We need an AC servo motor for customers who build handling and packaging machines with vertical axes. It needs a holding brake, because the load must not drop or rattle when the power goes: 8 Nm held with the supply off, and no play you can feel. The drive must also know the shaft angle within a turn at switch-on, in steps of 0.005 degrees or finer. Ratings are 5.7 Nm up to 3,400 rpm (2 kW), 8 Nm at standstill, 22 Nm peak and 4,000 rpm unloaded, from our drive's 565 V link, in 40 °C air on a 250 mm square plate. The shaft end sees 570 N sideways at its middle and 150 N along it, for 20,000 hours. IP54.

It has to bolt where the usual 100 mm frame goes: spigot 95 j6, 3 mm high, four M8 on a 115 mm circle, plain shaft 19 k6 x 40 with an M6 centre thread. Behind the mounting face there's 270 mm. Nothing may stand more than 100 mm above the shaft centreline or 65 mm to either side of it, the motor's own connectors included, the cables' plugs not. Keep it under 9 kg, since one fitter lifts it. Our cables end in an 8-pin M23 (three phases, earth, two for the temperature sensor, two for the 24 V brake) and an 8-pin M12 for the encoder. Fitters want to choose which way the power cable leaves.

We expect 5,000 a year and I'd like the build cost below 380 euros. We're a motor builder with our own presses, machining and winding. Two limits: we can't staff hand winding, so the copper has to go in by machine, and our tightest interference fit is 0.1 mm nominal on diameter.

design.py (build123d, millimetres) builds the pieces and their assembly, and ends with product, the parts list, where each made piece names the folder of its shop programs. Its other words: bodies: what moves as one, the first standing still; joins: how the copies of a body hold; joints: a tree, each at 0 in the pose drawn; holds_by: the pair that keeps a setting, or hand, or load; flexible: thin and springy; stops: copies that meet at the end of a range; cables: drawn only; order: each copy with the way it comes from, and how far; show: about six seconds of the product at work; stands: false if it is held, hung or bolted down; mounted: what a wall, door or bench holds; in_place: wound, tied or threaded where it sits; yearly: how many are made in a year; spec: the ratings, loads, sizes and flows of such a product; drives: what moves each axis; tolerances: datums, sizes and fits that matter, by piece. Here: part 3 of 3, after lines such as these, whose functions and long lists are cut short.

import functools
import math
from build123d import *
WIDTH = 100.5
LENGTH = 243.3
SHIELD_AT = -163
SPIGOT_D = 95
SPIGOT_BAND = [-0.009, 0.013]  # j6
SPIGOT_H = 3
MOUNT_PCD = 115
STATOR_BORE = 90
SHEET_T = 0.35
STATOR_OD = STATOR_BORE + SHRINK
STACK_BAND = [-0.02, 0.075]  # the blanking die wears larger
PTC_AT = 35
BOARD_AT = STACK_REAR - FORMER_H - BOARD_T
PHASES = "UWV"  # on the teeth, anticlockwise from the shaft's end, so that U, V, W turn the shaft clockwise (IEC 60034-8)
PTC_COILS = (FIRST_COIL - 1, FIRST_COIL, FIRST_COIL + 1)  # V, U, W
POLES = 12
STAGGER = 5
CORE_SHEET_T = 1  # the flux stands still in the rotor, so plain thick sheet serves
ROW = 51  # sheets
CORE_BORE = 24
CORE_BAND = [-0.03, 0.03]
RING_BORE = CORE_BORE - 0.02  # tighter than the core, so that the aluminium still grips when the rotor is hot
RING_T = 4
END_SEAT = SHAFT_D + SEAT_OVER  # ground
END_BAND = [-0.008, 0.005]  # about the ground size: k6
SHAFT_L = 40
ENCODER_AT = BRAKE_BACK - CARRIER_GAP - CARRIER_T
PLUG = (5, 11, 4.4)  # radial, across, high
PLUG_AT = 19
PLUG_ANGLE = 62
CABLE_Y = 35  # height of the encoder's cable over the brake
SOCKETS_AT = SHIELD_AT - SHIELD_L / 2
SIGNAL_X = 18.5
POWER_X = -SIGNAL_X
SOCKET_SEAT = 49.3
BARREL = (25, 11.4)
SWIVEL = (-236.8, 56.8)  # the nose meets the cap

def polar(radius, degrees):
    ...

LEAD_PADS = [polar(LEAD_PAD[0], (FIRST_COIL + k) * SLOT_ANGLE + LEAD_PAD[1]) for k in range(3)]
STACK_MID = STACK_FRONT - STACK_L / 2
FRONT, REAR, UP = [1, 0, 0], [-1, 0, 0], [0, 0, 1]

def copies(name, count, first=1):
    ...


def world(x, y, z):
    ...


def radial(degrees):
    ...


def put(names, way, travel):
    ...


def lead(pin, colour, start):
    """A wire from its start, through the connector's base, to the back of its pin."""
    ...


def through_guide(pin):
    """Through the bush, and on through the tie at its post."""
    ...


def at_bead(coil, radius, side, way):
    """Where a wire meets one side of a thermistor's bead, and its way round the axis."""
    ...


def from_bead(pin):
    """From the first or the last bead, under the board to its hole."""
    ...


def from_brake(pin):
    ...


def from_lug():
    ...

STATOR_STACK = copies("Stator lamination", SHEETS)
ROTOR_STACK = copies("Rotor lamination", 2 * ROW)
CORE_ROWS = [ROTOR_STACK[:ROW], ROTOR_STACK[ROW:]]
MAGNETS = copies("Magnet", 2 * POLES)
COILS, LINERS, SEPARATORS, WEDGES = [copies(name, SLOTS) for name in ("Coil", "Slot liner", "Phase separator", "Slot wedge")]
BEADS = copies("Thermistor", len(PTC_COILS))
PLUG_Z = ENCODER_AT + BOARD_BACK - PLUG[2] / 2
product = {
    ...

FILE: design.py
    "bodies": {
        "stator": ["Housing-1"],
        "rotor": ["Shaft-1", *copies("Balancing ring", 2), *ROTOR_STACK, *MAGNETS, "Rotor band-1", "Front bearing inner ring-1", "Rear bearing inner ring-1", "Brake key-1", *copies("Brake shim", 2), "Brake hub-1", "Brake armature-1", "Hub retaining ring-1", "Encoder hub-1", "Hub screw-1"],
        "elbow": ["Power connector elbow-1", "Power connector nose-1", "Power connector insert-1", "Nose seal-1"],
    },
    "joins": [
        # the sheets are bonded by their varnish, and the stack is shrunk into the housing
        *[[a, b, "glue"] for a, b in zip(STATOR_STACK, STATOR_STACK[1:])],
        *[[sheet, "Housing-1", "press"] for sheet in STATOR_STACK],
        # the winding is impregnated, and its ends are soldered
        *[[c, "Coil former-1", "tie"] for c in COILS],
        *[[c, "Coil former-2", "tie"] for c in COILS],
        *[[c, liner, "glue"] for c, liner in zip(COILS, LINERS)],
        *[[c, strip, "glue"] for c, strip in zip(COILS, SEPARATORS)],
        *[[wedge, strip, "glue"] for wedge, strip in zip(WEDGES, SEPARATORS)],
        *[[c, "Star board-1", "solder"] for c in COILS],
        # the board is bonded to the former's posts and wall, so that its solder joints carry no load
        ["Star board-1", "Coil former-2", "glue"],
        # each bead is bedded on its coil in conductive resin, and impregnated with it
        *[[bead, COILS[k], "glue"] for bead, k in zip(BEADS, PTC_COILS)],
        # the core's sheets are bonded in two rows with heat-curing epoxy, and rows and rings are pressed onto the ground seat
        *[[a, b, "glue"] for row in CORE_ROWS for a, b in zip(row, row[1:])],
        *[[piece, "Shaft-1", "press"] for piece in copies("Balancing ring", 2) + ROTOR_STACK],
        # each magnet is glued with epoxy for 180 C to all sheets of its row, of which the middle one is named
        *[[m, ROTOR_STACK[ROW // 2 + ROW * (k // POLES)], "glue"] for k, m in enumerate(MAGNETS)],
        *[["Rotor band-1", m, "tie"] for m in MAGNETS],
        ["Front bearing inner ring-1", "Shaft-1", "press"],
        ["Rear bearing inner ring-1", "Shaft-1", "press"],
        # retaining compound for 180 C; the retaining ring backs it up
        ["Rear bearing outer ring-1", "Rear shield-1", "glue"],
        ["Brake hub-1", "Shaft-1", "press"],
        ["Cable tie-1", "Lead guide-1", "tie"],
        # the gasket has an adhesive back, and is laid in the rebate on its carrier film
        ["Cover gasket-1", "Cover-1", "glue"],
        # set with threadlocker at 2 Nm by a collet, against the cap's 0.6 Nm
        ["Signal socket-1", "Rear shield-1", "glue"],
        # m6 pins in reamed holes; the key pin is sealed by the retaining compound and painted over
        *[[pin, "Housing-1", "press"] for pin in (*copies("Dowel", 2), "Stator key pin-1")],
        # the plug holds by its contacts and a friction latch
        ["Encoder plug-1", "Encoder board-1", "press"],
        ["Power connector nose-1", "Power connector elbow-1", "press"],
    ],
    "joints": [
        {"name": "shaft", "type": "hinge", "on": "stator", "moves": "rotor", "at": world(0, 0, 0), "axis": FRONT},
        {"name": "connector swivel", "type": "hinge", "on": "stator", "moves": "elbow", "at": world(POWER_X, SOCKET_SEAT + BARREL[1], SOCKETS_AT), "axis": UP, "range": SWIVEL, "holds_by": ["Swivel seal-1", "Power connector elbow-1"]},
    ],
    "stops": [{"joint": "connector swivel", "at": end, "between": ["Power connector nose-1", "Signal cap-1"]} for end in SWIVEL],
    # The rated torque holds to 3400 rpm (2 kW, 355 V between lines); 4000 rpm is the top speed without load.
    "drives": [{"joint": "shaft", "by": ["Coil-1", "Magnet-1"], "rated": 5.7, "peak": 22, "speed": 4000 * 6, "brake": True}],
    # Rails, all from the drive in its cabinet:
    #   565 V link, three phases, fused and limited in the drive: pins U, V, W, by 1 mm2 leads to the star board;
    #     3.5 A rated, 4.9 A at standstill and 15 A peak, and a tenth more with hot magnets
    #   24 V 0.75 A, the drive's brake output: two pins, by the brake's own leads
    #   the drive's temperature input: two pins, by the leads of the three thermistor beads in series
    #   protective earth: pin PE, by a 1 mm2 lead to the lug in the shield
    #   5 V 0.1 A with sense lines, clock pair and data pair: M12 socket, by an eight-core cable to the encoder's plug
    #   the stop button acts on the drive, which cuts the phases and the brake's 24 V
    "cables": [
        *[lead(pin, colour, [(world(*LEAD_PADS[PHASES.index(pin)], BOARD_AT), REAR), *through_guide(pin)]) for pin, colour in zip("UVW", ("black", "brown", "grey"))],
        *[lead(pin, "white", from_bead(pin)) for pin in ("PTC 1", "PTC 2")],
        *[{"d": 1.1, "finish": "white plastic", "through": [["stator", *at_bead(k, PTC_AT + 1.7, 1, 1)], ["stator", *at_bead(k + 1, PTC_AT + 1.7, -1, 1)]]} for k in PTC_COILS[:-1]],
        lead("brake +", "red", from_brake("brake +")),
        lead("brake -", "blue", from_brake("brake -")),
        lead("PE", "#9acd32", from_lug()),
        {"d": 3, "finish": "black plastic", "through": [
            ["stator", world(*polar(PLUG_AT + PLUG[0] / 2, PLUG_ANGLE), PLUG_Z), radial(PLUG_ANGLE)],
            ["stator", world(SIGNAL_X, CABLE_Y, ENCODER_AT), FRONT],
            ["stator", world(SIGNAL_X, CABLE_Y, SOCKETS_AT - 10), FRONT],
            ["stator", world(SIGNAL_X, CABLE_Y + 10, SOCKETS_AT), UP],
            ["stator", world(SIGNAL_X, SOCKET_SEAT + 3, SOCKETS_AT), UP]]},
    ],
    "order": [
        {"group": "wound stator", "steps": [
            {"put": [STATOR_STACK[0]]},
            *[put(sheet, REAR, 5) for sheet in STATOR_STACK[1:]],
            put("Coil former-1", FRONT, 10),
            put("Coil former-2", REAR, 10),
            put(LINERS, REAR, 125),
            *[{"put": COILS[k::2], "in_place": "wound"} for k in (0, 1)],
            put(SEPARATORS, REAR, 130),
            put(WEDGES, REAR, 125),
            put(BEADS, REAR, 10),
            put("Star board-1", REAR, 10)]},
        *[{"group": f"core row {k}", "steps": [{"put": row[:1]}, *[put(sheet, REAR, 5) for sheet in row[1:]]]} for k, row in enumerate(CORE_ROWS, 1)],
        {"group": "stator", "steps": [
            {"put": ["Housing-1"]},
            put("Stator key pin-1", radial(0), 10),
            put("@wound stator", REAR, 150),
            put("Dowel-1", FRONT, 12),
            put("Dowel-2", REAR, 12)]},
        {"group": "front end", "steps": [
            {"put": ["Flange-1"]},
            put("Flange seal-1", REAR, 15),
            put("Wave spring-1", REAR, 25),
            put("Bearing seal-1", REAR, 15)]},
        {"group": "rear end", "steps": [
            {"put": ["Rear shield-1"]},
            put(["Rear bearing inner ring-1", "Rear bearing outer ring-1"], FRONT, 25),
            put("Bearing retaining ring-1", FRONT, 10),
            put("Shield seal-1", FRONT, 15),
            put(copies("Shield screw seal", 4), FRONT, 20),
            put("Lead guide-1", REAR, 50),
            put("Lead guide screw-1", REAR, 50)]},
        {"group": "rear cover", "steps": [
            {"put": ["Cover-1"]},
            put("Cover gasket-1", FRONT, 10)]},
        # the motor is built up on its shaft, whose free end stands on the anvil for each pressing, so that no force passes a bearing's balls
        {"put": ["Shaft-1"]},
        put("Balancing ring-1", REAR, 215),
        put("@core row 1", REAR, 210),
        put("@core row 2", REAR, 160),
        put("Balancing ring-2", REAR, 110),
        *[put(m, radial((1 if k < POLES else -1) * STAGGER / 2 + k * 360 / POLES), 10) for k, m in enumerate(MAGNETS)],
        {"put": ["Rotor band-1"], "in_place": "wound"},
        put(["Front bearing inner ring-1", "Front bearing outer ring-1"], FRONT, 70),
        put("@front end", FRONT, 70),
        # the stator is lowered over the rotor on guide pillars, against the pull of the magnets
        put("@stator", REAR, 235),
        put(copies("Flange screw", 4), FRONT, 30),
        # the five leads, with their pins crimped on, are drawn through the guide's funnel as the shield comes on
        put("@rear end", REAR, 95),
        put(copies("Shield screw", 4), REAR, 70),
        {"put": ["Cable tie-1"], "in_place": "tied"},
        put("Earth lug-1", REAR, 55),

        put("Earth lock washer-1", REAR, 55),
        put("Earth screw-1", REAR, 60),
        put("Brake shim-1", REAR, 75),
        {"put": ["Brake key-1"], "path": [[0, 0, 6], [-75, 0, 0]]},
        put(["Brake body-1", "Brake coil-1", "Brake armature-1", "Brake hub-1"], REAR, 75),
        put("Brake shim-2", REAR, 50),
        put("Hub retaining ring-1", REAR, 50),
        put(copies("Brake screw", 4), REAR, 30),
        put("Encoder carrier-1", REAR, 40),
        put(copies("Carrier screw", 3), REAR, 30),
        put(["Encoder base-1", "Encoder board-1", "Encoder cap-1", "Encoder hub-1"], REAR, 30),
        put(copies("Encoder screw", 3), REAR, 25),
        put("Hub screw-1", UP, 10),
        put("Signal socket seal-1", UP, 10),
        put("Signal socket-1", UP, 15),
        put("Encoder plug-1", radial(PLUG_ANGLE), 30),
        put("Power connector seal-1", UP, 10),
        put("Power connector base-1", UP, 10),
        put(copies("Connector screw", 4), UP, 20),
        put("Swivel seal-1", UP, 10),
        put("Swivel lock ring-1", UP, 10),
        put(["Power connector elbow-1", "Power connector nose-1", "Power connector insert-1"], UP, 20),
        put("Nose seal-1", FRONT, 20),
        put("@rear cover", REAR, 40),
        put(copies("Cover screw", 4), REAR, 45),
        put("Signal cap-1", UP, 15),
    ],
    "show": [
        {"move": {"connector swivel": -180}, "seconds": 1.2},
        {"move": {"connector swivel": 0}, "seconds": 1},
        {"move": {"shaft": 90}, "seconds": 0.5},
        {"move": {"shaft": -180}, "seconds": 0.8},
        {"move": {"shaft": 1440}, "seconds": 2.5, "steady": True},
    ],
    # the two faces that the customer's gearbox fits, and the fits that carry torque and balance
    "tolerances": {
        "Shaft": {"features": [{"at": [END_SEAT / 2, 0, SHAFT_L / 2], "size": END_BAND}]},
        "Flange": {"features": [{"at": [SPIGOT_D / 2, 0, SPIGOT_H / 2], "size": SPIGOT_BAND}]},
        "Housing": {"features": [{"at": [0, STATOR_BORE / 2, STACK_MID - SHIELD_AT], "size": "H7"}]},
        "Stator lamination": {"features": [{"at": [0, STATOR_OD / 2, SHEET_T / 2], "size": STACK_BAND}]},
        "Rotor lamination": {"features": [{"at": [0, -CORE_BORE / 2, CORE_SHEET_T / 2], "size": CORE_BAND}]},
        "Balancing ring": {"features": [{"at": [RING_BORE / 2, 0, RING_T / 2], "size": "H7"}]},
    },
    "stands": False,
    "mounted": ["Flange-1"],
    "spec": {
        "size": [LENGTH + SHAFT_L, WIDTH, 141],
        "grams": 7740,
        "mates": [["Flange-1", f"PCD {MOUNT_PCD}"]],
        "volts": 565,
        "watts": 2000,
        "ip": 54,
        "loads": [
            {"on": "Shaft-1", "newtons": 570, "way": [0, 0, -1], "at": world(0, 0, SHAFT_L / 2)},
            {"on": "Shaft-1", "newtons": 150, "way": REAR, "at": world(0, 0, SHAFT_L)},
            {"joint": "shaft", "newton_metres": 22},
        ],
    },
}
